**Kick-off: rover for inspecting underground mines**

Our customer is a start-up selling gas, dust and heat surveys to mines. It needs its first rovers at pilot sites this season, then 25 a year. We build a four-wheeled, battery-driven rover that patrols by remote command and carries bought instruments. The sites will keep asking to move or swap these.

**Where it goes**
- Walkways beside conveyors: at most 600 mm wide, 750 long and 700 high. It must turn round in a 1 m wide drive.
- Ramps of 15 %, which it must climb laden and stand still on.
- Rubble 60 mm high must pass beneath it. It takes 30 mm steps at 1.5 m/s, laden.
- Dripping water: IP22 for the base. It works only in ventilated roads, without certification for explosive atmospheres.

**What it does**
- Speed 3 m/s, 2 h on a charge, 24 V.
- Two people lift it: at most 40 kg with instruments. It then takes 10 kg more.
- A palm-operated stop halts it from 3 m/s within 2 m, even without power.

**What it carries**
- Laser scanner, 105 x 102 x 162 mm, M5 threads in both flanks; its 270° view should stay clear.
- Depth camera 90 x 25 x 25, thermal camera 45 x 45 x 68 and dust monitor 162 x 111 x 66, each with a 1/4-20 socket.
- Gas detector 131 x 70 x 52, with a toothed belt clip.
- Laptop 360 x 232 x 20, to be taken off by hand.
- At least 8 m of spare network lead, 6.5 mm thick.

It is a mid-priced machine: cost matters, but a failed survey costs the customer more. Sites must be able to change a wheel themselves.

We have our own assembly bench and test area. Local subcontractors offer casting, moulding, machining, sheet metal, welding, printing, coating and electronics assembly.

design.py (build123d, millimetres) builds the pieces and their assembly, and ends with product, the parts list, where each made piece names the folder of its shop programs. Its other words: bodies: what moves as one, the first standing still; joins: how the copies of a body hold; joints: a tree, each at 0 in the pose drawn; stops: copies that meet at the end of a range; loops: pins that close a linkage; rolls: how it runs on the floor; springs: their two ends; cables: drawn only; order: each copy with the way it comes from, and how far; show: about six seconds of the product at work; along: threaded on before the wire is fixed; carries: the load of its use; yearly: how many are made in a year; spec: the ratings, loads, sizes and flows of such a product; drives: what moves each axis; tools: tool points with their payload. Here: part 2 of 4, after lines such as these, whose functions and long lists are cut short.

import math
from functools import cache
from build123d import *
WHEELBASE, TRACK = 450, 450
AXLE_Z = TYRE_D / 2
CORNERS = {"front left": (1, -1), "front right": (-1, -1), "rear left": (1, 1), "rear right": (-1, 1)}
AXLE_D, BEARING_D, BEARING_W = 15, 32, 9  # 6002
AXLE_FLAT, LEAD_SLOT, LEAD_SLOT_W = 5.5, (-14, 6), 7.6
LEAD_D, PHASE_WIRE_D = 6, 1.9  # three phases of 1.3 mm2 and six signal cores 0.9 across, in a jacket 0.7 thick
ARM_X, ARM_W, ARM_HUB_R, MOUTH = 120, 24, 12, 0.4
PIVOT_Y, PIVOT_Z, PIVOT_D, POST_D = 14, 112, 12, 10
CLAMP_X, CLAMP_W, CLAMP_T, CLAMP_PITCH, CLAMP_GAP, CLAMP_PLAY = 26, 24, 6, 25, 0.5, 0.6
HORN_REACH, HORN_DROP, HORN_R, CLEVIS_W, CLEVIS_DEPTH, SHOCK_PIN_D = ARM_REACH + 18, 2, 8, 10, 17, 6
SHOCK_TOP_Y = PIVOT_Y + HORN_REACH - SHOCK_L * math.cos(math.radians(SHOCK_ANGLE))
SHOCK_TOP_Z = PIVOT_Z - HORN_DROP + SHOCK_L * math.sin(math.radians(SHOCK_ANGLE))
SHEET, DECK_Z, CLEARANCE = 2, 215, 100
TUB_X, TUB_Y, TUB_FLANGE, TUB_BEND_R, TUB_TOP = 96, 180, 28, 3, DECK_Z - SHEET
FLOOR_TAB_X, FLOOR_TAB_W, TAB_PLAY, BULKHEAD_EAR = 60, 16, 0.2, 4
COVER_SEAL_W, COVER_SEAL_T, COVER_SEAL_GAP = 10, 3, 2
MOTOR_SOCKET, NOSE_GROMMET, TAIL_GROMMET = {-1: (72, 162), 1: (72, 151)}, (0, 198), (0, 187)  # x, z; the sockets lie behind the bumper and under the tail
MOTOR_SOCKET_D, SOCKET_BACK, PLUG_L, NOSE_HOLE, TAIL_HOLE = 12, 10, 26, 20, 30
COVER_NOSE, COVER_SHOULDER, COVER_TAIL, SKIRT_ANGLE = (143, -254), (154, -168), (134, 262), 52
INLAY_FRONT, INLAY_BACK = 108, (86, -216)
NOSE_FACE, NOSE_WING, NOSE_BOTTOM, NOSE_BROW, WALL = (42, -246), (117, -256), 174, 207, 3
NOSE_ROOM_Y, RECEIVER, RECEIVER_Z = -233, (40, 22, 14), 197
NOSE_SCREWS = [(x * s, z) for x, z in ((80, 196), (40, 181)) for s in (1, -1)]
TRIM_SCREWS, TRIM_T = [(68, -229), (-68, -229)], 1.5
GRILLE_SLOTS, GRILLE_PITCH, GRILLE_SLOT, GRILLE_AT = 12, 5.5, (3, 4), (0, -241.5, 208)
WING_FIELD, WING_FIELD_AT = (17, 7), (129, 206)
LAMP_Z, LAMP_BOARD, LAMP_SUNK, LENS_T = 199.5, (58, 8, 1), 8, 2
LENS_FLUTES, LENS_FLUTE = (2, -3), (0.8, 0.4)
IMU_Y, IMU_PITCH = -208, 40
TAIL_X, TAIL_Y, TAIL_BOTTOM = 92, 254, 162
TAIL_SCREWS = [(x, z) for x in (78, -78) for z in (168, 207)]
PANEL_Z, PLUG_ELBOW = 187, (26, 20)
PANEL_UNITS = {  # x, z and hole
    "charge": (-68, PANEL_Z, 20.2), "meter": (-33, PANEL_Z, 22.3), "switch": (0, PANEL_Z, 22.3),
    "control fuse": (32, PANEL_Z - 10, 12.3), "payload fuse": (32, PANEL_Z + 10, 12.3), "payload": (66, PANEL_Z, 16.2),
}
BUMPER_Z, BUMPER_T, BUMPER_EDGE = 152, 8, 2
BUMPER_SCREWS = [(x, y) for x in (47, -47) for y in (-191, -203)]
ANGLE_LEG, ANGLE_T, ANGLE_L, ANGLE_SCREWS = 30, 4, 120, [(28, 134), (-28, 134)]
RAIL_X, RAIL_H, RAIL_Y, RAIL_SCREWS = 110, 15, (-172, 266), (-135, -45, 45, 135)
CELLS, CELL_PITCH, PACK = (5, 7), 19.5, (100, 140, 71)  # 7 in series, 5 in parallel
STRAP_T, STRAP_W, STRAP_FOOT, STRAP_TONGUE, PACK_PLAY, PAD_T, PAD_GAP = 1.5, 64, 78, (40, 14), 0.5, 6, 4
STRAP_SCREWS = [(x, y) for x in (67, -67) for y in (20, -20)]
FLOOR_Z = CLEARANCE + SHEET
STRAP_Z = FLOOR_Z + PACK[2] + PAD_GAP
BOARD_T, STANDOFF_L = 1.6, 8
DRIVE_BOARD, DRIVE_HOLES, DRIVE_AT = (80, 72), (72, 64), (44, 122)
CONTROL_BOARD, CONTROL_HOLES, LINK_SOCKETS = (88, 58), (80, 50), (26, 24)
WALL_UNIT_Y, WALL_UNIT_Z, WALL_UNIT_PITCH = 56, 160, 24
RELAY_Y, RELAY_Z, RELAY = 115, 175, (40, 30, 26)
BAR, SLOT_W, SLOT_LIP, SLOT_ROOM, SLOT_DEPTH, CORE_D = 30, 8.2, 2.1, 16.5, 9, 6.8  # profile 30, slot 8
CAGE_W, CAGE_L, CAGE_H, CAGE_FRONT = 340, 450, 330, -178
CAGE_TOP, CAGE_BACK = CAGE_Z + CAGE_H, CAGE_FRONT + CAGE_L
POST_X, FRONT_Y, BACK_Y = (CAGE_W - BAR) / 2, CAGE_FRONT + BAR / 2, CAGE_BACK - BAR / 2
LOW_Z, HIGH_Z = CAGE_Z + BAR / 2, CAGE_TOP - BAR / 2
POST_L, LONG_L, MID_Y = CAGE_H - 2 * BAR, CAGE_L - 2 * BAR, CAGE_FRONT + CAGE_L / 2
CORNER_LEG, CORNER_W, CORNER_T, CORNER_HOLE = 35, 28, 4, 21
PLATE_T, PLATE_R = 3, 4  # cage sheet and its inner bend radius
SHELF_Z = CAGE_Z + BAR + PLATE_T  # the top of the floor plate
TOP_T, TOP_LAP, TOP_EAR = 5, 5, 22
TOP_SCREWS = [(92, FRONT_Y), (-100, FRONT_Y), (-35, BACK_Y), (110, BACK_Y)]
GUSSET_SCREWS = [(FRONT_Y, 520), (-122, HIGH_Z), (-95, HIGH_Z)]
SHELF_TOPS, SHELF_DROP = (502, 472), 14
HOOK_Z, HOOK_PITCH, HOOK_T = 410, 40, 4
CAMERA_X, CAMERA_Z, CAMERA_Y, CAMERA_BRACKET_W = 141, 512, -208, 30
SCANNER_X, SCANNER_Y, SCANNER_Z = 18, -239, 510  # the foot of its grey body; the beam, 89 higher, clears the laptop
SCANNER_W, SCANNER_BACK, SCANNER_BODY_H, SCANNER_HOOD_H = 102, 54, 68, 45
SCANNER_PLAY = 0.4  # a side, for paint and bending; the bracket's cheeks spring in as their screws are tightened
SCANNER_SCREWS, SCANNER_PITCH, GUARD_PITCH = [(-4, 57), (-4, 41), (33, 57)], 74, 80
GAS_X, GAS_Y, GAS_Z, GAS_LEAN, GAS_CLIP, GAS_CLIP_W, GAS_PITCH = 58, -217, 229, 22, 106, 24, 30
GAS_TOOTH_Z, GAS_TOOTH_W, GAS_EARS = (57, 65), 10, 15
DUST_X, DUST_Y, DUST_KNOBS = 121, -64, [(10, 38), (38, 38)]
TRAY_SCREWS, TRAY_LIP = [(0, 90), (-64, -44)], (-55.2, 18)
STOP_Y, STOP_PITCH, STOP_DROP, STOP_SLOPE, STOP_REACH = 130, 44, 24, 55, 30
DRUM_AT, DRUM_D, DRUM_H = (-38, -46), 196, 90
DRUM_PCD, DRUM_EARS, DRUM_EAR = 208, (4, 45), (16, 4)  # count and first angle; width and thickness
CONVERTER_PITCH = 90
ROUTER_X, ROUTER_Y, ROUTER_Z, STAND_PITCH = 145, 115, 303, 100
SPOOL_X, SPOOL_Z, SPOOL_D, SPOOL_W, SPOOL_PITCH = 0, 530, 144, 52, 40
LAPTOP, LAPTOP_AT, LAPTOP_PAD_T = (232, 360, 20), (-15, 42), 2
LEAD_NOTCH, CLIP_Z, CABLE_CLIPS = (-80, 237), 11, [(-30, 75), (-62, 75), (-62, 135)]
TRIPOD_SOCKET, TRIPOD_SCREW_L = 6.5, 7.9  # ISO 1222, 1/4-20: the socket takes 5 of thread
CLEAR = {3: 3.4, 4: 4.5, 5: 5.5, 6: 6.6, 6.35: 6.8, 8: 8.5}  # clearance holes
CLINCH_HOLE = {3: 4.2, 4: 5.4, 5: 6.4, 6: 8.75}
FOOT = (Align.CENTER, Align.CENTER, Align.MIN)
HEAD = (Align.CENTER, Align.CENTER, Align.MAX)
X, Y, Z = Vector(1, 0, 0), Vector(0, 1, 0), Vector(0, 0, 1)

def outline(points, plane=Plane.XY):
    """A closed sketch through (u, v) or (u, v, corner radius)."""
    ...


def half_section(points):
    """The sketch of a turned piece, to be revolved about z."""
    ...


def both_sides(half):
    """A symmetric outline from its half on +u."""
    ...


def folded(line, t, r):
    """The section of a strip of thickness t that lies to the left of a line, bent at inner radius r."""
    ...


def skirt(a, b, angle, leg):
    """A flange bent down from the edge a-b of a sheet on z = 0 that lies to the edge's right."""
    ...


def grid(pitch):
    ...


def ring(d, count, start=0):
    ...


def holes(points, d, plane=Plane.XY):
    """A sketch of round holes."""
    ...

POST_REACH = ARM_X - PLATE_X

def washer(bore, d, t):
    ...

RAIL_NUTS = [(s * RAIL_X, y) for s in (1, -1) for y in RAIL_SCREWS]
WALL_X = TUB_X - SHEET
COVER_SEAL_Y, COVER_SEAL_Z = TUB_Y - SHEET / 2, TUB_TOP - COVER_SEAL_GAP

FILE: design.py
def bulkhead(socket, openings):
    """An end wall of the tub, drawn at the front. It butts on floor and walls, and one unbroken TIG seam from ear to ear makes the tub tight. openings: (points, diameter)."""
    ear = TUB_X + BULKHEAD_EAR
    half = [(TUB_X, CLEARANCE, TUB_BEND_R + SHEET), (TUB_X, COVER_SEAL_Z - BULKHEAD_EAR), (ear, COVER_SEAL_Z), (ear, TUB_TOP), (WALL_X, TUB_TOP), (WALL_X, COVER_SEAL_Z)]
    with BuildPart() as wall:
        extrude(outline(both_sides(half), Plane.XZ.offset(TUB_Y)), -SHEET)
        with Locations(*both_sides([(FLOOR_TAB_X, -TUB_Y, CLEARANCE)])):
            Box(FLOOR_TAB_W + TAB_PLAY, 4 * SHEET, SHEET, align=FOOT, mode=Mode.SUBTRACT)
        for points, d in [(both_sides([socket]), MOTOR_SOCKET_D + 0.4), *openings]:
            extrude(holes(points, d, Plane.XZ), TUB_Y, mode=Mode.SUBTRACT)
    return wall.part


def make_front_bulkhead():
    return bulkhead(MOTOR_SOCKET[-1], [([NOSE_GROMMET], NOSE_HOLE), (NOSE_SCREWS, CLEAR[4]), (ANGLE_SCREWS, CLINCH_HOLE[5])])


def make_rear_bulkhead():
    return bulkhead(MOTOR_SOCKET[1], [([TAIL_GROMMET], TAIL_HOLE), (TAIL_SCREWS, CLEAR[3])])


def make_cover_seal():
    """Closed-cell foam under the top cover; a bulkhead's edge squeezes it by a third."""
    with BuildPart() as seal:
        Box(2 * WALL_X, COVER_SEAL_W, COVER_SEAL_T, align=FOOT)
    return seal.part


def seal_rebate(end):
    """The sketch of the room that nose (-1) or tail (1) leaves for the cover's seal."""
    with BuildSketch(Plane.XY.offset(COVER_SEAL_Z)) as rebate:
        with Locations((0, end * COVER_SEAL_Y)):
            Rectangle(2 * TUB_X, COVER_SEAL_W + 2)
    return rebate.sketch


def make_top_cover():
    nose, shoulder, tail = Vector(*COVER_NOSE), Vector(*COVER_SHOULDER), Vector(*COVER_TAIL)
    front, side = (shoulder - nose).length - 2, (tail - shoulder).length - 2
    before, after = shoulder + (nose - shoulder).normalized() * 2, shoulder + (tail - shoulder).normalized() * 2
    flat = lambda p: (p.X, p.Y)
    relief = [flat(before), flat(before - X * 2), flat(after - X * 2), flat(after)]
    skirts = [
        skirt(flat(before), COVER_NOSE, SKIRT_ANGLE, [(front, 9, 2), (0, 33, 2)]),
        skirt(COVER_TAIL, flat(after), SKIRT_ANGLE, [(side, 33, 2), (side - 66, 38, 20), (side - 246, 24, 20), (0, 20, 4)]),
    ]
    with BuildPart() as cover:
        extrude(outline(both_sides([(*INLAY_BACK, 2), (INLAY_FRONT, nose.Y, 2), COVER_NOSE, *relief, COVER_TAIL])), SHEET)
        add(skirts + [s.mirror(Plane.YZ) for s in skirts])
        extrude(holes(RAIL_NUTS, CLEAR[4]), SHEET, mode=Mode.SUBTRACT)
    return cover.part


def lamp_plane(side):
    """On the nose's slanted cheek: x across, y up, z forward."""
    inner, outer = Vector(side * NOSE_FACE[0], NOSE_FACE[1], LAMP_Z), Vector(side * NOSE_WING[0], NOSE_WING[1], LAMP_Z)
    way = (outer - inner) * side
    return Plane(origin=(inner + outer) / 2, x_dir=way, z_dir=way.cross(Z))


LENS_OUTLINE = [(-36, 6, 1), (-36, -5, 1), (-30, -8, 3), (12, -11, 8), (35, -7, 2), (36, 6, 1)]
TAPPING_PILOT = {2.9: 2.3, 4.2: 3.3}
IMU_SEAT = NOSE_BOTTOM + 10


def make_nose():
    wing, neck = COVER_NOSE[0], TUB_X - 4
    plan = [(*NOSE_FACE,), (*NOSE_WING,), (wing, NOSE_WING[1], 4), (wing + 1, -236, 4), (neck, -214, 6), (neck, -TUB_Y)]
    front = [(48, NOSE_BOTTOM, 4), (112, 185, 8), (wing + 2, 198, 3), (wing + 2, TUB_TOP)]
    with BuildPart() as room:
        extrude(outline(both_sides([(neck - WALL, NOSE_ROOM_Y, 4), (neck - WALL, -TUB_Y + 1)])), DECK_Z)
        extrude(outline(both_sides([(48, NOSE_BOTTOM + WALL), (112, 185 + WALL), (112, TUB_TOP + 1)]), Plane.XZ), 300, mode=Mode.INTERSECT)
        extrude(outline(both_sides([(neck, INLAY_BACK[1] + 4), (neck, -250)]), Plane.XY.offset(TUB_TOP - 3)), 5, mode=Mode.SUBTRACT)
    with BuildPart() as nose:
        extrude(outline(both_sides(plan)), DECK_Z)
        extrude(outline(both_sides(front), Plane.XZ), 300, mode=Mode.INTERSECT)
        crest = [(INLAY_BACK[0] - 1, INLAY_BACK[1] - 0.6), (INLAY_FRONT - 1, COVER_NOSE[1]), NOSE_FACE]
        extrude(outline(both_sides(crest), Plane.XY.offset(TUB_TOP)), SHEET)
        brow = [[(INLAY_FRONT - 2, -270), (INLAY_FRONT - 2, y0), (x, y1)] for y0, x, y1 in ((-255.5, NOSE_FACE[0], -246.5), (-252, 56, -237))]
        loft([outline(both_sides(b), Plane.XY.offset(z)) for b, z in zip(brow, (NOSE_BROW, DECK_Z + 0.5))], ruled=True, mode=Mode.SUBTRACT)
        add(room.part, mode=Mode.SUBTRACT)
        extrude(outline(both_sides([(34, 179, 2), (39, 202, 2)]), Plane.XZ.offset(-NOSE_FACE[1])), -1, mode=Mode.SUBTRACT)  # badge field
        with Locations(GRILLE_AT), GridLocations(GRILLE_PITCH, 0, GRILLE_SLOTS, 1):
            Box(*GRILLE_SLOT, DECK_Z, align=FOOT, mode=Mode.SUBTRACT)
        with BuildSketch(Plane.XZ.offset(-NOSE_WING[1])):
            with Locations(*both_sides([WING_FIELD_AT])):
                RectangleRounded(*WING_FIELD, 1.5)
        extrude(amount=-1, mode=Mode.SUBTRACT)
        for side in (1, -1):
            cheek = lamp_plane(side)
            extrude(offset(outline([(side * u, v, r) for u, v, r in LENS_OUTLINE], cheek), 0.5, mode=Mode.PRIVATE), -LENS_T, mode=Mode.SUBTRACT)
            with Locations(cheek):
                Box(LAMP_BOARD[0] + 1, LAMP_BOARD[1] + 1, LAMP_SUNK, align=HEAD, mode=Mode.SUBTRACT)
                Cylinder(2.5, 22, align=HEAD, mode=Mode.SUBTRACT)  # the lamp's lead
        extrude(holes(NOSE_SCREWS, 11, Plane.XZ.offset(TUB_Y)), 16)
        with Locations(*[(s * 86, -TUB_Y - 8, NOSE_SCREWS[0][1]) for s in (1, -1)]):
            Box(8, 16, 6)
        extrude(holes(NOSE_SCREWS, TAPPING_PILOT[4.2], Plane.XZ.offset(TUB_Y)), 14, mode=Mode.SUBTRACT)
        extrude(holes(TRIM_SCREWS, 9, Plane.XY.offset(TUB_TOP)), -9)
        extrude(holes(TRIM_SCREWS, TAPPING_PILOT[2.9], Plane.XY.offset(DECK_Z)), -9.5, mode=Mode.SUBTRACT)
        seats = both_sides([(IMU_PITCH / 2, IMU_Y + 4)])
        extrude(holes(seats, 8, Plane.XY.offset(IMU_SEAT)), NOSE_BOTTOM + 1 - IMU_SEAT)
        extrude(holes(seats, TAPPING_PILOT[2.9], Plane.XY.offset(IMU_SEAT)), -8.4, mode=Mode.SUBTRACT)
        extrude(seal_rebate(-1), COVER_SEAL_T, mode=Mode.SUBTRACT)
    return nose.part


def make_nose_trim():
    x, y = TRIM_SCREWS[0]
    half = [(81, -220, 2), (92, -239, 1), (87, -241, 1), (82, -233.5, 1), (x - 4.5, y - 4.5, 3), (x - 4.5, -225.5, 1)]
    with BuildPart() as trim:
        extrude(outline(both_sides(half)), TRIM_T)
        extrude(holes(TRIM_SCREWS, 3.2), TRIM_T, mode=Mode.SUBTRACT)
    return trim.part


def make_lamp_lens():
    with BuildPart() as lens:
        extrude(outline(LENS_OUTLINE), LENS_T / 2, both=True)
        with Locations(*[(0, y, s * LENS_T / 2) for y in LENS_FLUTES for s in (1, -1)]):  # fluted on both faces, so that it fits either side
            Box(2 * LAMP_BOARD[0], LENS_FLUTE[0], 2 * LENS_FLUTE[1], mode=Mode.SUBTRACT)
    return lens.part


def plain_board(size, pitch=None, t=BOARD_T):
    with BuildPart() as board:
        with BuildSketch():
            RectangleRounded(size[0], size[1], 2)
            if pitch:
                with Locations(*grid(pitch)):
                    Circle(1.6, mode=Mode.SUBTRACT)
        extrude(amount=t)
    return board.part


def make_lamp_board():
    return plain_board(LAMP_BOARD, t=LAMP_BOARD[2])


def make_drive_board():
    return plain_board(DRIVE_BOARD, DRIVE_HOLES)


def make_control_board():
    return plain_board(CONTROL_BOARD, CONTROL_HOLES)


def make_tail():
    length = TAIL_Y - TUB_Y
    back = Plane.XZ.offset(-TAIL_Y)
    with BuildPart() as tail:
        extrude(outline(both_sides([(TAIL_X - 8, TAIL_BOTTOM, 4), (TAIL_X, TAIL_BOTTOM + 8, 4), (TAIL_X, TUB_TOP)]), back), length)
        room = [(72, TAIL_BOTTOM + WALL, 2), (72, 173, 2), (TAIL_X - WALL, 173, 2), (TAIL_X - WALL, 202, 2), (72, 202, 2), (72, TUB_TOP + 1)]
        extrude(outline(both_sides(room), back), length, mode=Mode.SUBTRACT)
        for plane, depth in ((back, 10), (back.offset(length), -10)):
            extrude(holes(TAIL_SCREWS, TAPPING_PILOT[2.9], plane), depth, mode=Mode.SUBTRACT)
        extrude(seal_rebate(1), COVER_SEAL_T, mode=Mode.SUBTRACT)
    return tail.part


def make_rear_panel():
    with BuildPart() as panel:
        extrude(outline(both_sides([(TAIL_X - 8, TAIL_BOTTOM, 4), (TAIL_X, TAIL_BOTTOM + 8, 4), (TAIL_X, TUB_TOP - 0.5, 2)])), SHEET)
        extrude(holes(TAIL_SCREWS, CLEAR[3]), SHEET, mode=Mode.SUBTRACT)
        for x, z, d in PANEL_UNITS.values():
            extrude(holes([(-x, z)], d), SHEET, mode=Mode.SUBTRACT)
    return panel.part


BUMPER_OUTLINE = both_sides([(44, -301, 10), (79, -271, 10), (133, -269, 2.5), (133, -262, 2.5), (100, -246, 6), (57, -246, 5), (57, -TUB_Y - 3, 3), (37, -TUB_Y - 3, 3), (37, -240, 5)])
BUMPER_WINDOW = both_sides([(31, -292, 3), (44, -253, 3)])
BUMPER_SLIT, BUMPER_SLIT_W = [(57, -267), (74, -259.5), (94, -258)], 6


def bumper_openings():
    with BuildSketch() as openings:
        with BuildLine(mode=Mode.PRIVATE) as slit:
            FilletPolyline(*BUMPER_SLIT, radius=20)
        SlotArc(slit.wire(), BUMPER_SLIT_W)
        mirror(about=Plane.YZ)
        add(outline(BUMPER_WINDOW))
    return openings.sketch


def make_bumper():
    with BuildPart() as bumper:
        extrude(outline(BUMPER_OUTLINE), BUMPER_T)
        chamfer(bumper.edges().group_by(Axis.Z)[-1], BUMPER_EDGE)
        extrude(bumper_openings(), BUMPER_T, dir=Z, mode=Mode.SUBTRACT)
        extrude(holes(BUMPER_SCREWS, 5), BUMPER_T, mode=Mode.SUBTRACT)
    return bumper.part


def make_bumper_angle():
    """Its corner lies on the x axis; the leg along y carries the bumper."""
    with BuildPart() as angle:
        section = [(0, 0), (ANGLE_LEG, 0), (ANGLE_LEG, ANGLE_T), (ANGLE_T, ANGLE_T), (ANGLE_T, ANGLE_LEG), (0, ANGLE_LEG)]
        extrude(outline(section, Plane.YZ), ANGLE_L / 2, both=True)
        extrude(holes([(x, -y - TUB_Y) for x, y in BUMPER_SCREWS], CLEAR[5]), ANGLE_T, mode=Mode.SUBTRACT)
        extrude(holes([(x, BUMPER_Z - z) for x, z in ANGLE_SCREWS], CLEAR[5], Plane.XZ), -ANGLE_T, mode=Mode.SUBTRACT)
    return angle.part


def make_battery_strap():
    """Its legs and two tongues shut the pack in."""
    leg, end, low = PACK[0] / 2 + PACK_PLAY, PACK[1] / 2 + PACK_PLAY, STRAP_Z - STRAP_TONGUE[1]
    tongues = [(-end, low), (-end, STRAP_Z), (end, STRAP_Z), (end, low)]
    line = [(-STRAP_FOOT, FLOOR_Z), (-leg, FLOOR_Z), (-leg, STRAP_Z), (leg, STRAP_Z), (leg, FLOOR_Z), (STRAP_FOOT, FLOOR_Z)]
    with BuildPart() as strap:
        extrude(outline(folded(line, STRAP_T, STRAP_T), Plane.XZ), STRAP_W / 2, both=True)
        extrude(outline(folded(tongues, STRAP_T, STRAP_T), Plane.YZ), STRAP_TONGUE[0] / 2, both=True)
        extrude(holes(STRAP_SCREWS, CLINCH_HOLE[4]), DECK_Z, mode=Mode.SUBTRACT)
        extrude(holes(grid(CONTROL_HOLES), CLINCH_HOLE[3]), DECK_Z, mode=Mode.SUBTRACT)
    return strap.part


def make_battery_pad():
    """Foam; the strap squeezes it by a third."""
    with BuildPart() as pad:
        with BuildSketch():
            RectangleRounded(PACK[0] - 6, STRAP_W - 4, 3)
        extrude(amount=PAD_T)
    return pad.part


# ================================================================ cage
def slot_points(centre, way):
    """One groove of the profile, anticlockwise round the bar; centre lies on the face, way points out of it."""
    floor = SLOT_ROOM / 2 - 4.3
    half = [(SLOT_W / 2, 0), (SLOT_W / 2, SLOT_LIP), (SLOT_ROOM / 2, SLOT_LIP), (SLOT_ROOM / 2, SLOT_DEPTH - 4.3), (floor, SLOT_DEPTH)]
    return [(centre[0] - way[1] * u - way[0] * v, centre[1] + way[0] * u - way[1] * v) for u, v in [(-u, v) for u, v in half] + half[::-1]]


def bar_section(cells=1):
    """Profile 30 x 30, or 30 x 60 with two cells along y."""
    w, h, c = BAR / 2, BAR * cells / 2, 1.2
    rows = [BAR * (k - (cells - 1) / 2) for k in range(cells)]
    points = []
    for way, spots, corner in (
        ((1, 0), [(w, y) for y in rows], [(w, h - c), (w - c, h)]), ((0, 1), [(0, h)], [(c - w, h), (-w, h - c)]),
        ((-1, 0), [(-w, y) for y in rows[::-1]], [(-w, c - h), (c - w, -h)]), ((0, -1), [(0, -h)], [(w - c, -h), (w, c - h)]),
    ):
        points += [p for spot in spots for p in slot_points(spot, way)] + corner
    return points, [(0, y) for y in rows]


REAR_POST_VOID = [(4, -8), (9, -3), (12.5, -3), (12.5, 3), (9, 3), (4, 8), (-4, 8), (-9, 3), (-12.5, 3), (-12.5, -3), (-9, -3), (-4, -8)]
RAIL_SECTION = [(BAR / 2, 0), (BAR / 2, RAIL_H - 1), (BAR / 2 - 1, RAIL_H), *slot_points((0, RAIL_H), (0, 1)), (1 - BAR / 2, RAIL_H), (-BAR / 2, RAIL_H - 1), (-BAR / 2, 0)]
POST_THREAD_DEPTH, BOLT_SEAT_D = 22, 14


def bar(length, cells=1):
    points, cores = bar_section(cells)
    with BuildPart() as stock:
        extrude(outline(points), length / 2, both=True)
        extrude(holes(cores, CORE_D), length / 2, both=True, mode=Mode.SUBTRACT)
    return stock.part


def make_long_rail():
    return bar(LONG_L)


def make_cross_rail():
    """Along z; the post bolts come from +y."""
    with BuildPart() as rail:
        add(bar(CAGE_W))
        for z, d in ((POST_X, CLEAR[8]), (RAIL_X, CLEAR[6])):
            extrude(holes([(0, z), (0, -z)], d, Plane.XZ), BAR, both=True, mode=Mode.SUBTRACT)
        extrude(holes([(0, POST_X), (0, -POST_X)], BOLT_SEAT_D, Plane.XZ.offset(SLOT_DEPTH - BAR / 2)), -BAR, mode=Mode.SUBTRACT)
    return rail.part


def make_front_post():
    with BuildPart() as post:
        add(bar(POST_L))
        for s in (1, -1):
            extrude(holes([(0, 0)], 8, Plane.XY.offset(s * POST_L / 2)), -s * POST_THREAD_DEPTH, mode=Mode.SUBTRACT)
    return post.part


def make_rear_post():
    with BuildPart() as post:
        add(bar(POST_L, 2))
        extrude(outline(REAR_POST_VOID), POST_L / 2, both=True, mode=Mode.SUBTRACT)
        for s in (1, -1):
            extrude(holes([(0, BAR / 2)], 8, Plane.XY.offset(s * POST_L / 2)), -s * POST_THREAD_DEPTH, mode=Mode.SUBTRACT)
    return post.part


def make_payload_rail():
    with BuildPart() as rail:
        extrude(outline(RAIL_SECTION, Plane.XZ.offset(-RAIL_Y[0])), RAIL_Y[0] - RAIL_Y[1])
        extrude(holes([(0, y) for y in RAIL_SCREWS], CLEAR[4]), RAIL_H, mode=Mode.SUBTRACT)
    return rail.part


CAGE_BOLTS = [(s * RAIL_X, y) for s in (1, -1) for y in (FRONT_Y, BACK_Y)]
GAS_SCREWS = [(GAS_X + s * GAS_PITCH / 2, FRONT_Y) for s in (1, -1)]
STAND_SCREWS = [(POST_X, ROUTER_Y + s * STAND_PITCH / 2) for s in (1, -1)]
FLOOR_SCREWS = [(-POST_X, -60), (-POST_X, 140)]
DRUM_SCREWS = [(DRUM_AT[0] + x, DRUM_AT[1] + y) for x, y in ring(DRUM_PCD, *DRUM_EARS)]
CONVERTER_SCREWS = [(DRUM_AT[0] + s * CONVERTER_PITCH / 2, DRUM_AT[1]) for s in (1, -1)]
TRAY_NUTS = [(DUST_X + x, DUST_Y + y) for x, y in TRAY_SCREWS]

def make_floor_plate():
    edge, notch = CAGE_W / 2 - 2, CAGE_W / 2 - BAR - 1
    half = [
        (notch, CAGE_FRONT + 2, 2), (notch, CAGE_FRONT + BAR + 1, 2), (edge, CAGE_FRONT + BAR + 1, 2),
        (edge, CAGE_BACK - 2 * BAR - 1, 2), (notch, CAGE_BACK - 2 * BAR - 1, 2), (notch, CAGE_BACK - 2, 2),
    ]
    with BuildPart() as plate:
        extrude(outline(both_sides(half)), PLATE_T)
        for points, d in ((CAGE_BOLTS + GAS_SCREWS + STAND_SCREWS + FLOOR_SCREWS, CLEAR[6]), (CONVERTER_SCREWS, CLEAR[4]), (DRUM_SCREWS, CLINCH_HOLE[4]), (TRAY_NUTS, CLINCH_HOLE[5])):
            extrude(holes(points, d), PLATE_T, mode=Mode.SUBTRACT)
        extrude(holes([(DUST_X, DUST_Y)], 13), PLATE_T, mode=Mode.SUBTRACT)  # takes the head of the dust monitor's screw
    return plate.part


def make_dust_tray():
    """The dust monitor is screwed on it, against its lip. With two screws out it lifts and slides from the cage's side."""
    (x0, y0), (x1, y1), (lip, high), near, far, end, ear = *TRAY_SCREWS, TRAY_LIP, -48, 46, 79, 9
    plan = [
        (far, -end, 4), (far, end, 4), (x0 + ear, end, 3), (x0 + ear, y0 + ear, 6), (x0 - ear, y0 + ear, 6), (x0 - ear, end, 3), (near, end, 3),
        (near, y1 + ear, 2), (x1 - ear, y1 + ear, 6), (x1 - ear, y1 - ear, 6), (near, y1 - ear, 3), (near, -end, 4),
    ]
    with BuildPart() as tray:
        extrude(outline(plan), PLATE_T)
        extrude(outline(folded([(lip - PLATE_T, high), (lip - PLATE_T, 0), (0, 0)], PLATE_T, PLATE_R), Plane.XZ.offset(6 - end)), end - y1 - ear - 12)
        extrude(holes(TRAY_SCREWS, CLEAR[5]), PLATE_T, mode=Mode.SUBTRACT)
        extrude(holes([(0, 0)], CLEAR[6.35]), PLATE_T, mode=Mode.SUBTRACT)
    return tray.part


def make_top_plate():
    """It lies on the rails' inner edges, and reaches its screws with four ears."""
    with BuildPart() as plate:
        with BuildSketch():
            with Locations((0, MID_Y)):
                RectangleRounded(CAGE_W - 2 * (BAR - TOP_LAP), LONG_L + 2 * TOP_LAP, 3)
            with Locations(*[(x, y + math.copysign(5, MID_Y - y)) for x, y in TOP_SCREWS]):
                RectangleRounded(TOP_EAR, TOP_EAR + 10, 8)
            with Locations((SCANNER_X, FRONT_Y)):  # room for the scanner's guard
                RectangleRounded(GUARD_PITCH + 28, BAR + 2, 2, mode=Mode.SUBTRACT)
            with Locations((LEAD_NOTCH[0], LEAD_NOTCH[1] + 4)):  # the laptop's plugs pass here
                RectangleRounded(40, 30, 5, mode=Mode.SUBTRACT)
            with Locations(*TOP_SCREWS):
                Circle(3.5, mode=Mode.SUBTRACT)
        extrude(amount=TOP_T)
    return plate.part


def make_gusset():
    """Drawn on (y, z) of the cage's side."""
    (y0, z0), _, (y1, z1) = GUSSET_SCREWS
    with BuildPart() as gusset:
        extrude(outline([(y0 - 11, z0 - 11, 3), (y0 + 14, z0 - 11, 3), (y0 + 40, z1 - 11, 6), (y1 + 11, z1 - 11, 3), (y1 + 11, z1 + 11, 3), (y0 + 22, z1 + 11, 3), (y0 - 11, z0 + 9, 3)]), PLATE_T)
        extrude(holes(GUSSET_SCREWS, CLEAR[6]), PLATE_T, mode=Mode.SUBTRACT)
    return gusset.part


def make_shelf():
    """About its screw; the post's face lies on x = 0."""
    near, far, low, high = BAR / 2 + 2, 85, -14, SHELF_DROP - 2 * PLATE_T - 1
    with BuildPart() as shelf:
        extrude(outline(folded([(PLATE_T, low), (PLATE_T, SHELF_DROP), (-42, SHELF_DROP)], PLATE_T, PLATE_T), Plane.XZ.offset(-near)), near - far)
        extrude(outline([(-12, low, 3), (near, low), (near, high), (-12, high, 3)], Plane.YZ), PLATE_T)
        extrude(holes([(0, 0)], CLEAR[6], Plane.YZ), PLATE_T, mode=Mode.SUBTRACT)
    return shelf.part


def make_cable_hook():
    """About the middle of its screws; -x points forward."""
    points = [(12, -38, 3), (12, 38, 3), (-17, 38, 3), (-17, -15, 6), (-49, -15, 6), (-49, 38, 3), (-62, 38, 3), (-62, -38, 6)]
    with BuildPart() as hook:
        extrude(outline(points), HOOK_T / 2, both=True)
        extrude(holes([(0, HOOK_PITCH / 2), (0, -HOOK_PITCH / 2)], CLEAR[6]), HOOK_T, both=True, mode=Mode.SUBTRACT)
        extrude(holes([(-55.5, 30), (-55.5, 8)], 4.5), HOOK_T, both=True, mode=Mode.SUBTRACT)  # for cable ties
    return hook.part


def make_camera_bracket():
    """About its screw; the cage's front lies on y = 0. The foot's hole takes a 1/4-20 tripod screw."""
    low, reach = CAMERA_Z - HIGH_Z, CAMERA_Y - CAGE_FRONT
    with BuildPart() as bracket:
        extrude(outline(folded([(reach - 16, low), (0, low), (0, 12)], PLATE_T, PLATE_R), Plane.YZ), CAMERA_BRACKET_W / 2, both=True)
        fillet(bracket.edges().filter_by(Axis.Y).group_by(Axis.Z)[-1], 3)
        fillet(bracket.edges().filter_by(Axis.Z).group_by(Axis.Y)[0], 3)
        extrude(holes([(0, 0)], CLEAR[6], Plane.XZ), PLATE_T, mode=Mode.SUBTRACT)
        extrude(holes([(0, reach)], CLEAR[6.35]), low, mode=Mode.SUBTRACT)
    return bracket.part


STOP_FACE = Plane(Location((0, 0, -STOP_DROP), (-STOP_SLOPE, 0, 0)) * Pos(0, STOP_REACH))


def make_stop_bracket():
    """A sloping desk outside the cage's right top rail, which lies on y = 0. About the middle of its screws.

    The mushroom stands clear of everything round it, for a palm from above or from the side, and within the tyres' width.
    """
    _, y, z = STOP_FACE.from_local_coords((0, 24))
    with BuildPart() as bracket:
        extrude(outline(folded([(0, 12), (0, -STOP_DROP), (y, z)], PLATE_T, PLATE_R), Plane.YZ), STOP_PITCH / 2 + 10, both=True)
        fillet(bracket.edges().filter_by(Axis.Y).group_by(Axis.Z)[-1], 3)
        fillet(bracket.edges().filter_by(Axis((0, 0, 0), STOP_FACE.z_dir)).group_by(Axis.Y)[-1], 15)
        extrude(holes(both_sides([(STOP_PITCH / 2, 0)]), CLEAR[6], Plane.XZ), -PLATE_T, mode=Mode.SUBTRACT)
        extrude(holes([(0, 0)], 22.3, STOP_FACE), PLATE_T, mode=Mode.SUBTRACT)  # IEC 60947-5-1
    return bracket.part


CHEEK_X = SCANNER_W / 2 + SCANNER_PLAY + PLATE_T
SCANNER_WALL = CAGE_FRONT - SCANNER_Y


def make_scanner_bracket():
    """In the scanner's coordinates."""
    low, high, tip = 22, 66, -13
    side = [(SCANNER_WALL + 1, 47), (48, 47, 3), (42, high, 3), (tip, high, 6), (tip, 33, 6), (5, 33, 5), (14, low, 5), (SCANNER_WALL + 1, low)]
    line = [(CHEEK_X, tip - 1), (CHEEK_X, SCANNER_WALL), (-CHEEK_X, SCANNER_WALL), (-CHEEK_X, tip - 1)]
    with BuildPart() as bracket:
        extrude(outline(folded(line, PLATE_T, PLATE_R)), 2 * high)
        extrude(outline(side, Plane.YZ), 2 * CHEEK_X, both=True, mode=Mode.INTERSECT)
        extrude(holes(SCANNER_SCREWS, CLEAR[5], Plane.YZ), CHEEK_X, both=True, mode=Mode.SUBTRACT)
        extrude(holes(both_sides([(SCANNER_PITCH / 2, HIGH_Z - SCANNER_Z)]), CLEAR[6], Plane.XZ), -SCANNER_WALL, mode=Mode.SUBTRACT)
    return bracket.part


def make_scanner_guard():
    """A roof over the optics, in the scanner's coordinates; its neck stands in the blind quarter."""
    foot, roof, r, neck = CAGE_TOP - SCANNER_Z, SCANNER_BODY_H + SCANNER_HOOD_H + 3, 43, 36
    end, wide = SCANNER_WALL + BAR - 3, GUARD_PITCH / 2 + 11
    line = [(-r - 1, roof), (SCANNER_WALL - 4, roof), (SCANNER_WALL - 4, foot), (end + 1, foot)]
    with BuildPart() as guard:
        extrude(outline(folded(line, PLATE_T, PLATE_R), Plane.YZ), wide + 1, both=True)
        with BuildSketch():
            Circle(r)
            add(outline(both_sides([(neck, 0), (neck, SCANNER_WALL + 6), (wide, SCANNER_WALL + 6, 3), (wide, end, 3)])))
            Circle(17, mode=Mode.SUBTRACT)
            add(holes(both_sides([(GUARD_PITCH / 2, FRONT_Y - SCANNER_Y)]), CLEAR[6]), mode=Mode.SUBTRACT)
        extrude(amount=2 * roof, mode=Mode.INTERSECT)
    return guard.part


def make_gas_holder():
    """A leaning tongue for the gas detector's belt clip, which lies between its two ears and drops its tooth into the window."""
    sin, cos, tip = math.sin(math.radians(GAS_LEAN)), math.cos(math.radians(GAS_LEAN)), GAS_CLIP + GAS_EARS
    line = [(GAS_Y + tip * sin, GAS_Z + tip * cos), (GAS_Y + (SHELF_Z - GAS_Z) * sin / cos, SHELF_Z), (FRONT_Y + 11, SHELF_Z)]
    with BuildPart() as holder:
        extrude(outline(folded(line, PLATE_T, PLATE_R), Plane.YZ), GAS_PITCH / 2 + 10, both=True)
        extrude(holes(both_sides([(GAS_PITCH / 2, FRONT_Y)]), CLEAR[6]), SHELF_Z + PLATE_T, mode=Mode.SUBTRACT)
        with Locations(Location((0, GAS_Y, GAS_Z), (-GAS_LEAN, 0, 0))):
            with Locations((0, 0, GAS_CLIP)):
                Box(GAS_CLIP_W + 1, 4 * PLATE_T, tip, align=FOOT, mode=Mode.SUBTRACT)
            with Locations((0, 0, GAS_TOOTH_Z[0] - 0.3)):
                Box(GAS_TOOTH_W + 2, 4 * PLATE_T, GAS_TOOTH_Z[1] - GAS_TOOTH_Z[0] + 0.6, align=FOOT, mode=Mode.SUBTRACT)
    return holder.part


def make_router_stand():
    """Its top is short, so that a key reaches the screws in its foot."""
    foot, top = STAND_PITCH / 2 + 14, STAND_PITCH / 2 - 10
    line = [(ROUTER_X + 11, ROUTER_Z), (ROUTER_X - 24, ROUTER_Z), (ROUTER_X - 24, SHELF_Z), (POST_X + 11, SHELF_Z)]
    with BuildPart() as stand:
        extrude(outline(folded(line, SHEET, SHEET), Plane.XZ), foot + 1, both=True)
        extrude(outline(both_sides([(foot, 0), (foot, SHELF_Z + 10), (top, ROUTER_Z - 10), (top, CAGE_TOP)]), Plane.YZ), CAGE_W, mode=Mode.INTERSECT)
        extrude(holes([(x, y - ROUTER_Y) for x, y in STAND_SCREWS], CLEAR[6]), SHELF_Z + SHEET, mode=Mode.SUBTRACT)
    return stand.part


def make_round_cover():
    """It goes on last, over the finished wiring. With four screws out, it lifts over the converter and leaves by the cage's right side."""
    r, t = DRUM_D / 2, 2.5
    section = [(0, DRUM_H - t), (r - t - 3, DRUM_H - t, 4), (r - t - 3, 0), (r - 3, 0), (r - 3, DRUM_H - 10), (r, DRUM_H - 7, 2), (r, DRUM_H, 4), (0, DRUM_H)]
    with BuildPart() as cover:
        revolve(outline(section, Plane.XZ), Axis.Z)
        with BuildSketch():
            with PolarLocations((DRUM_PCD - DRUM_EAR[0]) / 2, *DRUM_EARS):
                SlotOverall(2 * DRUM_EAR[0], DRUM_EAR[0])
            Circle(r - 4, mode=Mode.SUBTRACT)
            with PolarLocations(DRUM_PCD / 2, *DRUM_EARS):
                Circle(CLEAR[4] / 2, mode=Mode.SUBTRACT)
        extrude(amount=DRUM_EAR[1])
        extrude(outline(both_sides([(34, -1), (34, 30, 6)]), Plane.XZ), -r, mode=Mode.SUBTRACT)  # the leads' way in
    return cover.part


def make_spool():
    """It stands on z = 0."""
    r, drum, t = SPOOL_D / 2, 45, 3
    section = [(0, 0), (r, 0, 1), (r, t, 1), (drum, t, 3), (drum, SPOOL_W - t, 3), (r, SPOOL_W - t, 1), (r, SPOOL_W, 1), (drum - t, SPOOL_W, 2), (drum - t, t, 2), (0, t)]
    with BuildPart() as spool:
        revolve(outline(section, Plane.XZ), Axis.Z)
        extrude(holes(both_sides([(SPOOL_PITCH / 2, HIGH_Z - SPOOL_Z)]), CLEAR[6]), t, mode=Mode.SUBTRACT)
    return spool.part


# ================================================================ bought units
def make_scanner_body():
    r = SCANNER_W / 2
    with BuildPart() as body:
        with BuildSketch():
            Circle(r)
            add(outline(both_sides([(r, -10), (r, SCANNER_BACK, 5)])))
        extrude(amount=SCANNER_BODY_H)
        fillet(body.edges().group_by(Axis.Z)[0], 3)
        with Locations((0, 0, SCANNER_BODY_H)):
            Cylinder(4, 20, align=HEAD, mode=Mode.SUBTRACT)  # the mirror's spindle
            with Locations((0, -r, 0)):
                Box(14, 6, 18, align=HEAD, mode=Mode.SUBTRACT)  # service socket
        extrude(outline(both_sides([(15, 18, 5), (15, 44, 2)]), Plane.XZ.offset(r - 2.5)), 4, mode=Mode.SUBTRACT)  # display field
        with BuildSketch(Plane.XZ.offset(r - 2.5)):  # its digit and five lamps
            with Locations((9, 36)):
                RectangleRounded(7, 10, 1)
            with Locations((-9, 38), (0, 36), (-9, 28), (0, 24), (9, 24)):
                Circle(2.2)
        extrude(amount=-0.8, mode=Mode.SUBTRACT)
        for s in (1, -1):
            extrude(holes(SCANNER_SCREWS, 5, Plane.YZ.offset(s * r)), -s * 9, mode=Mode.SUBTRACT)
    return body.part


def make_scanner_hood():
    z, top = SCANNER_BODY_H, SCANNER_BODY_H + SCANNER_HOOD_H
    with BuildPart() as hood:
        revolve(half_section([(28, z), (49, z), (49, z + 3, 1), (43, z + 6), (33, z + 6), (39, z + 24), (42, z + 25), (42, top, 3), (0, top), (0, top - 3), (36, top - 3), (36, z + 25)]), Axis.Z)
        with Locations((0, 1.5 - SCANNER_W / 2, z + 2)):
            Box(13, 3, 19.5, align=HEAD)  # flap of the service socket
        extrude(holes([(0, z - 8)], 4, Plane.XZ.offset(SCANNER_W / 2)), 1)  # its screw
        extrude(holes(ring(80, 4, 45), 5, Plane.XY.offset(z + 6)), 1.5)  # the hood's screws
        with Locations((0, 0, top)):
            Cone(10, 7, 1.5, align=FOOT)
    return hood.part


def make_scanner_base():
    with BuildPart() as base:
        extrude(outline(both_sides([(46, -32, 30), (48, SCANNER_BACK - 2, 5)])), -22)
        chamfer(base.edges().group_by(Axis.Z)[0], 3)
        extrude(holes([(-24, 32), (0, 32), (24, 32)], 15), -46)  # M12 plugs
    return base.part


def make_scanner_mirror():
    with BuildPart() as mirror_head:
        with Locations((0, 0, SCANNER_BODY_H + 1)):
            Cylinder(17, 37, align=FOOT)
            Cylinder(3.97, 20.9, align=HEAD)
        split(bisect_by=Plane((0, 0, SCANNER_BODY_H + 21), z_dir=(0, -1, 1)), keep=Keep.BOTTOM)
    return mirror_head.part


def make_depth_camera():
    """90 x 25 x 25, about its tripod socket."""
    with BuildPart() as case:
        with BuildSketch(Plane.XZ):
            with Locations((0, 12.5)):
                SlotOverall(90, 25)
        extrude(amount=12.5, both=True)
        fillet(case.edges().group_by(Axis.Y)[-1], 4)
        with BuildSketch(Plane.XZ.offset(12.5)):
            with Locations((0, 12.5)):
                SlotOverall(83, 18)
        extrude(amount=-2, mode=Mode.SUBTRACT)
        Cylinder(3.175, TRIPOD_SOCKET, align=FOOT, mode=Mode.SUBTRACT)
    return case.part


def make_depth_window():
    with BuildPart() as window:
        with BuildSketch(Plane.XZ.offset(12.5)):
            with Locations((0, 12.5)):
                SlotOverall(83, 18)
        extrude(amount=-2)
        for x, d in ((-32, 9), (-11, 12), (17, 9), (32, 8)):
            extrude(holes([(x, 12.5)], d, Plane.XZ.offset(12.5)), -1.2, mode=Mode.SUBTRACT)
    return window.part


def make_thermal_camera():
    """45 x 45 x 68, hanging under its tripod socket."""
    lens = Plane.XZ.offset(20)
    with BuildPart() as camera:
        with Locations((0, 2.5, 0)):
            Box(45, 45, 45, align=HEAD)
        chamfer(camera.edges().filter_by(Axis.Y), 4)
        with BuildSketch(lens.offset(-8)):  # seam behind the front plate
            with Locations((0, -22.5)):
                Rectangle(46, 46)
                RectangleRounded(43.6, 43.6, 7, mode=Mode.SUBTRACT)
        extrude(amount=0.8, mode=Mode.SUBTRACT)
        extrude(outline([(-9, -38, 2), (-1, -38, 2), (-1, -7, 2), (-9, -7, 2)], Plane.YZ.offset(22.5)), 1, dir=X)  # cover of its ports
        for d, near, far in ((36, 0, 7), (29, 7, 16), (27, 16, 19), (32, 19, 23)):  # lens barrel
            extrude(holes([(0, -22.5)], d, lens.offset(near)), far - near)
        extrude(holes([(0, -22.5)], 21, lens.offset(19)), 5, mode=Mode.SUBTRACT)
        extrude(holes([(x, y - 22.5) for x, y in grid((33, 33))], 5, lens), 1.5)
        Cylinder(3.175, TRIPOD_SOCKET, align=HEAD, mode=Mode.SUBTRACT)
    return camera.part


GAS_FACE, GAS_TOP_LENS = Plane.XZ.offset(43), (0, -29, 130)


def make_gas_detector():
    """131 x 70 x 52; its back lies on y = 0, the belt clip behind it."""
    with BuildPart() as case:
        extrude(outline(both_sides([(30, 0, 10), (33, 70, 40), (35, 84, 20), (34, 131, 12)]), Plane.XZ), 43)
        fillet(case.edges().group_by(Axis.Y)[0], 7)
        fillet(case.edges().group_by(Axis.Y)[-1], 4)
        extrude(outline(both_sides([(21, 78, 3), (22, 119, 3)]), GAS_FACE), -2, mode=Mode.SUBTRACT)
        extrude(outline(both_sides([(21, 9, 5), (23, 58, 2)]), GAS_FACE), 1.5)  # sensor lid
        extrude(outline(both_sides([(19, 64, 2), (20, 74, 2)]), GAS_FACE), 1)  # key
        extrude(holes([(0, 13)], 4, GAS_FACE.offset(0.5)), 1, mode=Mode.SUBTRACT)  # the lid's screw
        clip = [(PLATE_T, 52), (5, 46), (7, 47), (6, 53), (8, GAS_CLIP + 6), (11, GAS_CLIP + 20), (9, GAS_CLIP + 20), (6, GAS_CLIP + 8)]
        extrude(outline([(-1, GAS_CLIP), (PLATE_T, GAS_CLIP), *clip, (-1, GAS_CLIP + 8)], Plane.YZ), GAS_CLIP_W / 2, both=True)
        low, high = GAS_TOOTH_Z  # a thumb on the clip's tab lifts its tooth
        extrude(outline([(PLATE_T, low), (PLATE_T, high), (1, high), (1, high - 2)], Plane.YZ), GAS_TOOTH_W / 2, both=True)
        with Locations((-4, -30, 1)):
            Cylinder(4, 9, align=HEAD)  # pump inlet
        for s in (1, -1):
            extrude(outline([(-34, 88, 2), (-24, 88, 2), (-24, 116, 2), (-34, 116, 2)], Plane.YZ.offset(s * 32)), s * 5, mode=Mode.SUBTRACT)
        with BuildSketch(Plane(GAS_TOP_LENS)):
            RectangleRounded(28, 10, 2)
        extrude(amount=1.5, both=True, mode=Mode.SUBTRACT)
        extrude(outline([(-21, 80, 5), (-6, 80, 5), (-6, 108, 5), (-21, 108, 5)], Plane.YZ.offset(32)), 7, dir=X)  # pump housing
        with Locations((0, -43, 61)):
            Box(70, 1.6, 0.8, mode=Mode.SUBTRACT)  # seam
    return case.part


def make_gas_display():
    with BuildPart() as display:
        extrude(outline(both_sides([(21, 78, 3), (22, 119, 3)]), GAS_FACE.offset(-0.5)), -1.5)
    return display.part


def make_gas_alarm_lens():
    with BuildPart() as lens:
        with BuildSketch(Plane.YZ):
            RectangleRounded(10, 28, 2)
        extrude(amount=1.5, both=True)
    return lens.part


def make_dust_monitor():
    panel = Plane.YZ.offset(51)
    with BuildPart() as case:
        with Locations((0, 0, 4)):
            Box(102, 154, 58, align=FOOT)
        chamfer(case.edges().filter_by(Axis.Y).group_by(Axis.Z)[-1].sort_by(Axis.X)[-1], 3)
        extrude(outline([(-68, 26, 2), (-14, 26, 2), (-14, 53, 2), (-68, 53, 2)], panel), -1.5, mode=Mode.SUBTRACT)
        with BuildSketch(panel):
            with Locations(*[(y, 13) for y in (-64, -47, -30, -13, 10, 28, 56)]):
                RectangleRounded(12, 8, 2)
        extrude(amount=1.2)
        extrude(holes(DUST_KNOBS, 6, panel), -8, mode=Mode.SUBTRACT)
        Cylinder(8, 4, align=FOOT)
        Cylinder(3.175, TRIPOD_SOCKET, align=FOOT, mode=Mode.SUBTRACT)
    return case.part


def make_dust_boot():
    with BuildPart() as boot:
        with Locations((0.5, 0, 0)):
            Box(111, 162, 66, align=FOOT)
        fillet(boot.edges(), 5)
        with Locations((0, 0, 4)):
            Box(102, 154, 58, align=FOOT, mode=Mode.SUBTRACT)
        extrude(outline([(60, -74), (60, 74), (38, 74, 4), (6, 56, 8), (6, -56, 8), (38, -74, 4)], Plane.XY.offset(4)), 70, mode=Mode.SUBTRACT)
        with Locations((52, 0, 33)):
            Box(22, 170, 12, mode=Mode.SUBTRACT)  # notches for the strap
        Cylinder(8, 4, align=FOOT, mode=Mode.SUBTRACT)
    return boot.part


def make_dust_inlet():
    with BuildPart() as inlet:
        revolve(half_section([(0, 0), (15, 0), (15, 6), (19, 6), (19, 12, 2), (6, 12), (6, 4), (0, 4)]), Axis.Z)
    return inlet.part


def make_dust_knob():
    with BuildPart() as knob:
        revolve(half_section([(0, -8), (3, -8, 0.5), (3, 0), (11, 0), (11, 16, 2), (5, 16), (5, 12), (0, 12)]), Axis.Z)
    return knob.part


def make_laptop():
    w, length, h = LAPTOP
    with BuildPart() as laptop:
        for z, t, inset in ((0, 13, 0), (13, 1, 2), (14, h - 14, 0)):
            with BuildSketch(Plane.XY.offset(z)):
                RectangleRounded(w - 2 * inset, length - 2 * inset, 8)
            extrude(amount=t)
        fillet(laptop.edges().group_by(Axis.Z)[-1], 3)
        chamfer(laptop.edges().group_by(Axis.Z)[0], 4)
    return laptop.part


def block(size, radius=2, threads=(), d=4, depth=8):
    """A plain case that stands on z = 0, with tapped holes in its underside."""
    with BuildPart() as case:
        with BuildSketch():
            RectangleRounded(size[0], size[1], radius)
        extrude(amount=size[2])
        if threads:
            extrude(holes(threads, d), depth, mode=Mode.SUBTRACT)
    return case.part


def make_router():
    with BuildPart() as router:
        Box(28, 150, 28, align=FOOT)
        fillet(router.edges(), 4)
        with Locations(*[(0, y, 28) for y in range(-36, 37, 18)]):
            Box(9, 9, 3, mode=Mode.SUBTRACT)
        with Locations((0, -52, 28), (0, 49, 28)):  # two small lamps
            Cylinder(2, 3, mode=Mode.SUBTRACT)
        with Locations((0, 62, 26)):
            Cylinder(5.5, 16, align=FOOT)
        with Locations(Location((0, 62, 38), (-22, 0, 0))):
            Cone(6, 3, 85, align=FOOT)
    return router.part


def make_converter():
    with BuildPart() as converter:
        add(block((110, 70, 36), 3, both_sides([(CONVERTER_PITCH / 2, 0)])))
        with Locations(*[(0, y, 36) for y in range(-27, 28, 9)]):
            Box(120, 5, 16, mode=Mode.SUBTRACT)
    return converter.part


WALL_THREADS = both_sides([(WALL_UNIT_PITCH / 2, 0)])


def wall_unit(size):
    """Contactor, relay, chopper, fuse holder or bus block: a case with its terminals on one side."""
    with BuildPart() as unit:
        add(block(size, 3, WALL_THREADS))
        extrude(holes([(x, size[2] / 2) for x in (-9, 9)], 8, Plane.XZ), -size[1] / 2 - 5)
    return unit.part


def make_imu():
    with BuildPart() as imu:
        add(block((IMU_PITCH + 9, 24, 2), 4))
        add(block((28, 24, 9)))
        extrude(holes(both_sides([(IMU_PITCH / 2, 0)]), 3.2), 2, mode=Mode.SUBTRACT)
    return imu.part


def make_battery_cells():
    with BuildPart() as cells:
        with Locations((0, 0, 3)):
            with GridLocations(CELL_PITCH, CELL_PITCH, *CELLS):
                Cylinder(9.15, 65, align=FOOT)
        with Locations((0, 0, 2.5), (0, 0, 68)):  # nickel links
            Box(CELL_PITCH * (CELLS[0] - 1) + 8, CELL_PITCH * (CELLS[1] - 1) + 8, 0.5, align=FOOT)
    return cells.part


def make_battery_holder():
    with BuildPart() as holder:
        add(block(PACK))
        with Locations((0, 0, 12)):
            Box(PACK[0] + 2, PACK[1] - 3, PACK[2] - 24, align=FOOT, mode=Mode.SUBTRACT)
        add(make_battery_cells(), mode=Mode.SUBTRACT)
    return holder.part


def make_battery_protection():
    with BuildPart() as board:
        add(block((80, 50, 5)))
        with Locations((0, -19, 0)):
            Box(22, 10, 23, align=FOOT)  # the pack's plug, drawn mated
    return board.part


def panel_unit(d, collar, head, back):
    """A round unit whose collar lies on a panel at z = 0. head: its half section from the collar up."""
    with BuildPart() as unit:
        revolve(half_section([(0, -back), (d / 2 - 1.5, -back), (d / 2 - 1.5, -12), (d / 2, -12), (d / 2, 0), (collar / 2, 0), *head]), Axis.Z)
    return unit.part


def make_stop_button():
    return panel_unit(22, 29.5, [(14.75, 11, 1), (9, 11), (9, 27), (20, 27), (20, 38), (15, 43), (0, 43)], 47)


def make_main_switch():
    with BuildPart() as switch:
        add(panel_unit(22, 28, [(14, 6, 1), (11, 6), (11, 11), (0, 11)], 40))
        Box(6, 22, 24, align=FOOT)
    return switch.part


def make_voltmeter():
    return panel_unit(22, 28, [(14, 8, 1), (11, 8), (11, 7), (0, 7)], 34)


def make_panel_fuse():
    return panel_unit(12, 15, [(7.5, 3), (6, 3), (6, 11, 1), (0, 11)], 30)


def round_socket(d):
    r = d / 2
    return panel_unit(d, d + 3, [(r + 1.5, 2.5), (r, 2.5), (r, 10), (r - 1.5, 10), (r - 1.5, 2.5), (0, 2.5)], 18)


def make_payload_plug():
    """Its lead leaves upward, along x."""
    with BuildPart() as plug:
        revolve(half_section([(0, 2.5), (6.45, 2.5), (6.45, 10), (8, 10), (8, 4), (9.5, 4), (9.5, 14), (8.5, 14), (8.5, 34, 2), (0, 34)]), Axis.Z)
        extrude(holes([(0, PLUG_ELBOW[0])], 11, Plane.YZ), PLUG_ELBOW[1])
    return plug.part


def make_socket_cap():
    with BuildPart() as cap:
        revolve(half_section([(0, 10), (10, 10), (10, 4), (11.5, 4), (11.5, 14, 1), (0, 14)]), Axis.Z)
    return cap.part


def make_motor_socket():
    r = MOTOR_SOCKET_D / 2
    with BuildPart() as socket:
        revolve(half_section([(0, -SOCKET_BACK), (4.5, -SOCKET_BACK), (4.5, -7), (r, -7), (r, 0), (7.5, 0), (7.5, 2), (r, 2), (r, 9), (4.8, 9), (4.8, 2), (0, 2)]), Axis.Z)
    return socket.part


def make_motor_plug():
    """It passes through the arm's bore, so a wheel comes off with its lead."""
    r, ring_r = MOTOR_SOCKET_D / 2, AXLE_D / 2 - 0.25
    with BuildPart() as plug:
        revolve(half_section([(0, 2), (4.75, 2), (4.75, 9), (r, 9), (r, 3), (ring_r, 3), (ring_r, 13), (r, 13), (r, 20), (LEAD_D / 2 + 1, PLUG_L), (0, PLUG_L)]), Axis.Z)
    return plug.part


def make_cable_clip():
    with BuildPart() as clip:
        add(block((18, 18, 2)))
        extrude(outline(both_sides([(3, 1), (3, CLIP_Z - 4)]), Plane.XZ), 4, both=True)
        extrude(holes([(0, CLIP_Z)], 11, Plane.XZ), 4, both=True)
        extrude(holes([(0, CLIP_Z)], 8, Plane.XZ), 4, both=True, mode=Mode.SUBTRACT)
    return clip.part


def panel_nut(d, flats):
    with BuildPart() as nut:
        with BuildSketch():
            RegularPolygon(flats / 2, 6, major_radius=False, rotation=30)
            Circle(d / 2, mode=Mode.SUBTRACT)
        extrude(amount=-4)
    return nut.part


def grommet(hole, bore, flange, t):
    r, rim = hole / 2, flange / 2
    with BuildPart() as rubber:
        revolve(half_section([(bore / 2, t, 0.3), (rim, t, 0.5), (rim, 0), (r, 0), (r, -SHEET), (rim, -SHEET), (rim, -SHEET - t, 0.5), (bore / 2, -SHEET - t, 0.3)]), Axis.Z)
    return rubber.part


def make_corner_bracket():
    """Die-cast, for profile 30; its legs lie along x and y."""
    leg, t = CORNER_LEG, CORNER_T
    with BuildPart() as bracket:
        extrude(outline([(0, 0), (leg, 0), (leg, t), (t, leg), (0, leg)]), CORNER_W / 2, both=True)
        extrude(outline([(t, t, 1), (leg + 1, t), (leg + 1, leg + 1), (t, leg + 1)]), CORNER_W / 2 - 3, both=True, mode=Mode.SUBTRACT)
        extrude(holes([(CORNER_HOLE, 0)], CLEAR[6], Plane.YZ), t, mode=Mode.SUBTRACT)
        extrude(holes([(CORNER_HOLE, 0)], CLEAR[6], Plane.XZ), -t, mode=Mode.SUBTRACT)
    return bracket.part


def make_hammer_nut():
    """M6, for slot 8; it bears on the lips at z = 0, and the groove runs along x."""
    length, w, t, bevel = 16, 7.8, 4.2, 1.8
    with BuildPart() as nut:
        extrude(outline(both_sides([(length / 2, 0), (length / 2, bevel - t), (length / 2 - bevel, -t)]), Plane.YZ), w / 2, both=True)
        extrude(outline([(x, y, 3.5 * (x * y > 0)) for x, y in both_sides([(w / 2, -length / 2), (w / 2, length / 2)])]), -t, mode=Mode.INTERSECT)
        extrude(outline([(x, y, 3.5 * (x * y > 0)) for x, y in both_sides([(w / 2, -w / 2), (w / 2, w / 2)])]), 1.6)
        Cylinder(3, 4 * t, mode=Mode.SUBTRACT)
    return nut.part


def screw(d, length, head_d, head_h, key, button):
    with BuildPart() as bolt:
        crown = [(head_d / 2, 0.15 * head_h), (0.4 * head_d, 0.6 * head_h), (0.62 * key, head_h)] if button else [(head_d / 2, head_h, 0.08 * d)]
        revolve(half_section([(0, -length), (d / 2, -length, 0.1 * d), (d / 2, 0), (head_d / 2, 0), *crown, (0, head_h)]), Axis.Z)
        with BuildSketch(Plane.XY.offset(head_h)):
            RegularPolygon(key / 2, 6, major_radius=False)
        extrude(amount=-0.55 * head_h, mode=Mode.SUBTRACT)
    return bolt.part


def button_screw(d, length):
    """ISO 7380, and its like with the 1/4-20 tripod thread."""
    return screw(d, length, *{3: (5.7, 1.65, 2), 4: (7.6, 2.2, 2.5), 5: (9.5, 2.75, 3), 6: (10.5, 3.3, 4), 6.35: (11.1, 3.4, 4)}[d], True)


def cap_screw(d, length):
    """ISO 4762."""
    return screw(d, length, *{4: (7, 4, 3), 5: (8.5, 5, 4), 6: (10, 6, 5), 8: (13, 8, 6)}[d], False)


def tapping_screw(d, length):
    head_r, head_h = 0.95 * d, 0.83 * d
    with BuildPart() as bolt:
        revolve(half_section([(0, -length), (0.1 * d, -length), (d / 2, 0.8 * d - length), (d / 2, 0), (head_r, 0), (head_r, 0.55 * head_h), (0.65 * head_r, head_h), (0, head_h)]), Axis.Z)
        with Locations(*[Location((0, 0, head_h), (0, 0, a)) for a in (0, 90)]):
            Box(d, 0.2 * d, head_h, mode=Mode.SUBTRACT)
    return bolt.part


def clinch_nut(d):
    body, h = {4: (7.9, 2), 5: (8.7, 2), 6: (11, 4)}[d]
    with BuildPart() as nut:
        revolve(half_section([(d / 2, -0.9), (CLINCH_HOLE[d] / 2, -0.9), (CLINCH_HOLE[d] / 2, 0), (body / 2, 0), (body / 2, h), (d / 2, h)]), Axis.Z)
    return nut.part


def hex_nut(d, flats, h):
    """ISO 4032."""
    with BuildPart() as nut:
        with BuildSketch():
            RegularPolygon(flats / 2, 6, major_radius=False)
        extrude(amount=h)
        face, out, drop = 0.47 * flats, 0.6 * flats, 0.075 * flats
        revolve(half_section([(d / 2, 0), (face, 0), (out, drop), (out, h - drop), (face, h), (d / 2, h)]), Axis.Z, mode=Mode.INTERSECT)
    return nut.part


def dowel(d, length):
    """ISO 2338."""
    with BuildPart() as pin:
        Cylinder(d / 2, length, align=FOOT)
        chamfer(pin.edges(), 0.1 * d)
    return pin.part


def e_clip(groove, width, d):
    with BuildPart() as clip:
        add(washer(groove, d, width - 0.1))
        extrude(outline([(0, -0.42 * groove), (0.3 * groove, -0.42 * groove), (d, -0.7 * groove), (d, 0.7 * groove), (0.3 * groove, 0.42 * groove), (0, 0.42 * groove)]), width, mode=Mode.SUBTRACT)
    return clip.part


# ================================================================ where the copies stand
def facing(point, normal, along=None):
    """A place whose z is normal and whose x is along."""
    return Plane(origin=point, z_dir=normal, x_dir=along or (Y if abs(Vector(normal).X) > 0.5 else X)).location


def each(places, *locals_):
    return [place * local for place in places for local in locals_]


def in_slots(seats):
    """Screws and hammer nuts for (point on the bar's face, its normal, the groove's way, clamped thickness)."""
    return [facing(Vector(p) + n * t, n, g) for p, n, g, t in seats], [facing(Vector(p) - n * SLOT_LIP, n, g) for p, n, g, t in seats]


FLIP, HOME = Rot(180, 0, 0), Location()
SIDES = list(CORNERS.values())
WHEELS = [facing((sx * TRACK / 2, sy * WHEELBASE / 2, AXLE_Z), X * sx, Z) for sx, sy in SIDES]
PIVOTS = [Vector(sx * ARM_X, sy * PIVOT_Y, PIVOT_Z) for sx, sy in SIDES]
HORNS = [Vector(sx * ARM_X, sy * (PIVOT_Y + HORN_REACH), PIVOT_Z - HORN_DROP) for sx, sy in SIDES]
SHOCK_TOPS = [Vector(sx * ARM_X, sy * SHOCK_TOP_Y, SHOCK_TOP_Z) for sx, sy in SIDES]
SHOCKS = [facing(top, top - horn, X * sx) for top, horn, (sx, sy) in zip(SHOCK_TOPS, HORNS, SIDES)]
POSTS = [facing(top - X * sx * POST_REACH, X * sx, Z) for top, (sx, sy) in zip(SHOCK_TOPS, SIDES)]
ARMS = [Location(p, (0, 0, 90 + 90 * sy)) for p, (sx, sy) in zip(PIVOTS, SIDES)]
FORKS = [Location((s * TUB_X, 0, PIVOT_Z), (0, 0, 90 - 90 * s)) for s in (1, -1)]
CLAMPS = [Pos(sx * (ARM_X + CLAMP_X), sy * WHEELBASE / 2, AXLE_Z + AXLE_FLAT) for sx, sy in SIDES]
DRIVES = [Location((sx * DRIVE_AT[0], sy * DRIVE_AT[1], CLEARANCE + STANDOFF_L), (0, 0, 90 + 90 * sy)) for sx, sy in SIDES]
CONTROL = Pos(0, 0, STRAP_Z + STANDOFF_L)
CHEEKS = [lamp_plane(side).location for side in (1, -1)]
PANEL = {name: facing((x, TAIL_Y + SHEET, z), Y) for name, (x, z, _) in PANEL_UNITS.items()}
PANEL_FUSES = [PANEL["control fuse"], PANEL["payload fuse"]]
ON_WALL = {name: facing((sx * WALL_X, sy * WALL_UNIT_Y, WALL_UNIT_Z), X * -sx, Y * -sx) for name, (sx, sy) in zip(("Bus block", "Brake chopper", "Contactor", "Fuse holder"), SIDES)}
RELAYS = [facing((sx * WALL_X, sy * RELAY_Y, RELAY_Z), X * -sx, Y * sx) for sx, sy in SIDES]

MOTOR_SOCKETS = [facing((sx * MOTOR_SOCKET[sy][0], sy * TUB_Y, MOTOR_SOCKET[sy][1]), Y * sy, Z) for sx, sy in SIDES]
SCANNER = Pos(SCANNER_X, SCANNER_Y, SCANNER_Z)
GAS = Location((GAS_X, GAS_Y, GAS_Z), (-GAS_LEAN, 0, 0))
DUST = Pos(DUST_X, DUST_Y, SHELF_Z + PLATE_T)
STOP_BRACKET = Location((-CAGE_W / 2, STOP_Y, HIGH_Z), (0, 0, 90))
STOP = STOP_BRACKET * STOP_FACE.location * Pos(0, 0, PLATE_T)
DEPTH = Pos(CAMERA_X, CAMERA_Y, CAMERA_Z + PLATE_T)
INSIDE_X = CAGE_W / 2 - BAR
FRAME_CORNERS = [facing((sx * INSIDE_X, y, z), Z * sx * sy, X * -sx) for z in (LOW_Z, HIGH_Z) for sx in (1, -1) for y, sy in ((CAGE_FRONT + BAR, -1), (CAGE_BACK - BAR, 1))]
POST_CORNERS = [place for sx in (1, -1) for place in (facing((sx * POST_X, CAGE_BACK - 2 * BAR, CAGE_TOP - BAR), X, -Y), facing((sx * INSIDE_X, BACK_Y, CAGE_TOP - BAR), Y * -sx, X * -sx))]
CORNER_SEATS = [
    ((place * Pos(leg * CORNER_HOLE)).position, Plane(place).from_local_coords(out) - place.position, Plane(place).from_local_coords(leg) - place.position, CORNER_T)
    for place in FRAME_CORNERS + POST_CORNERS for leg, out in ((X, Y), (Y, X))
]
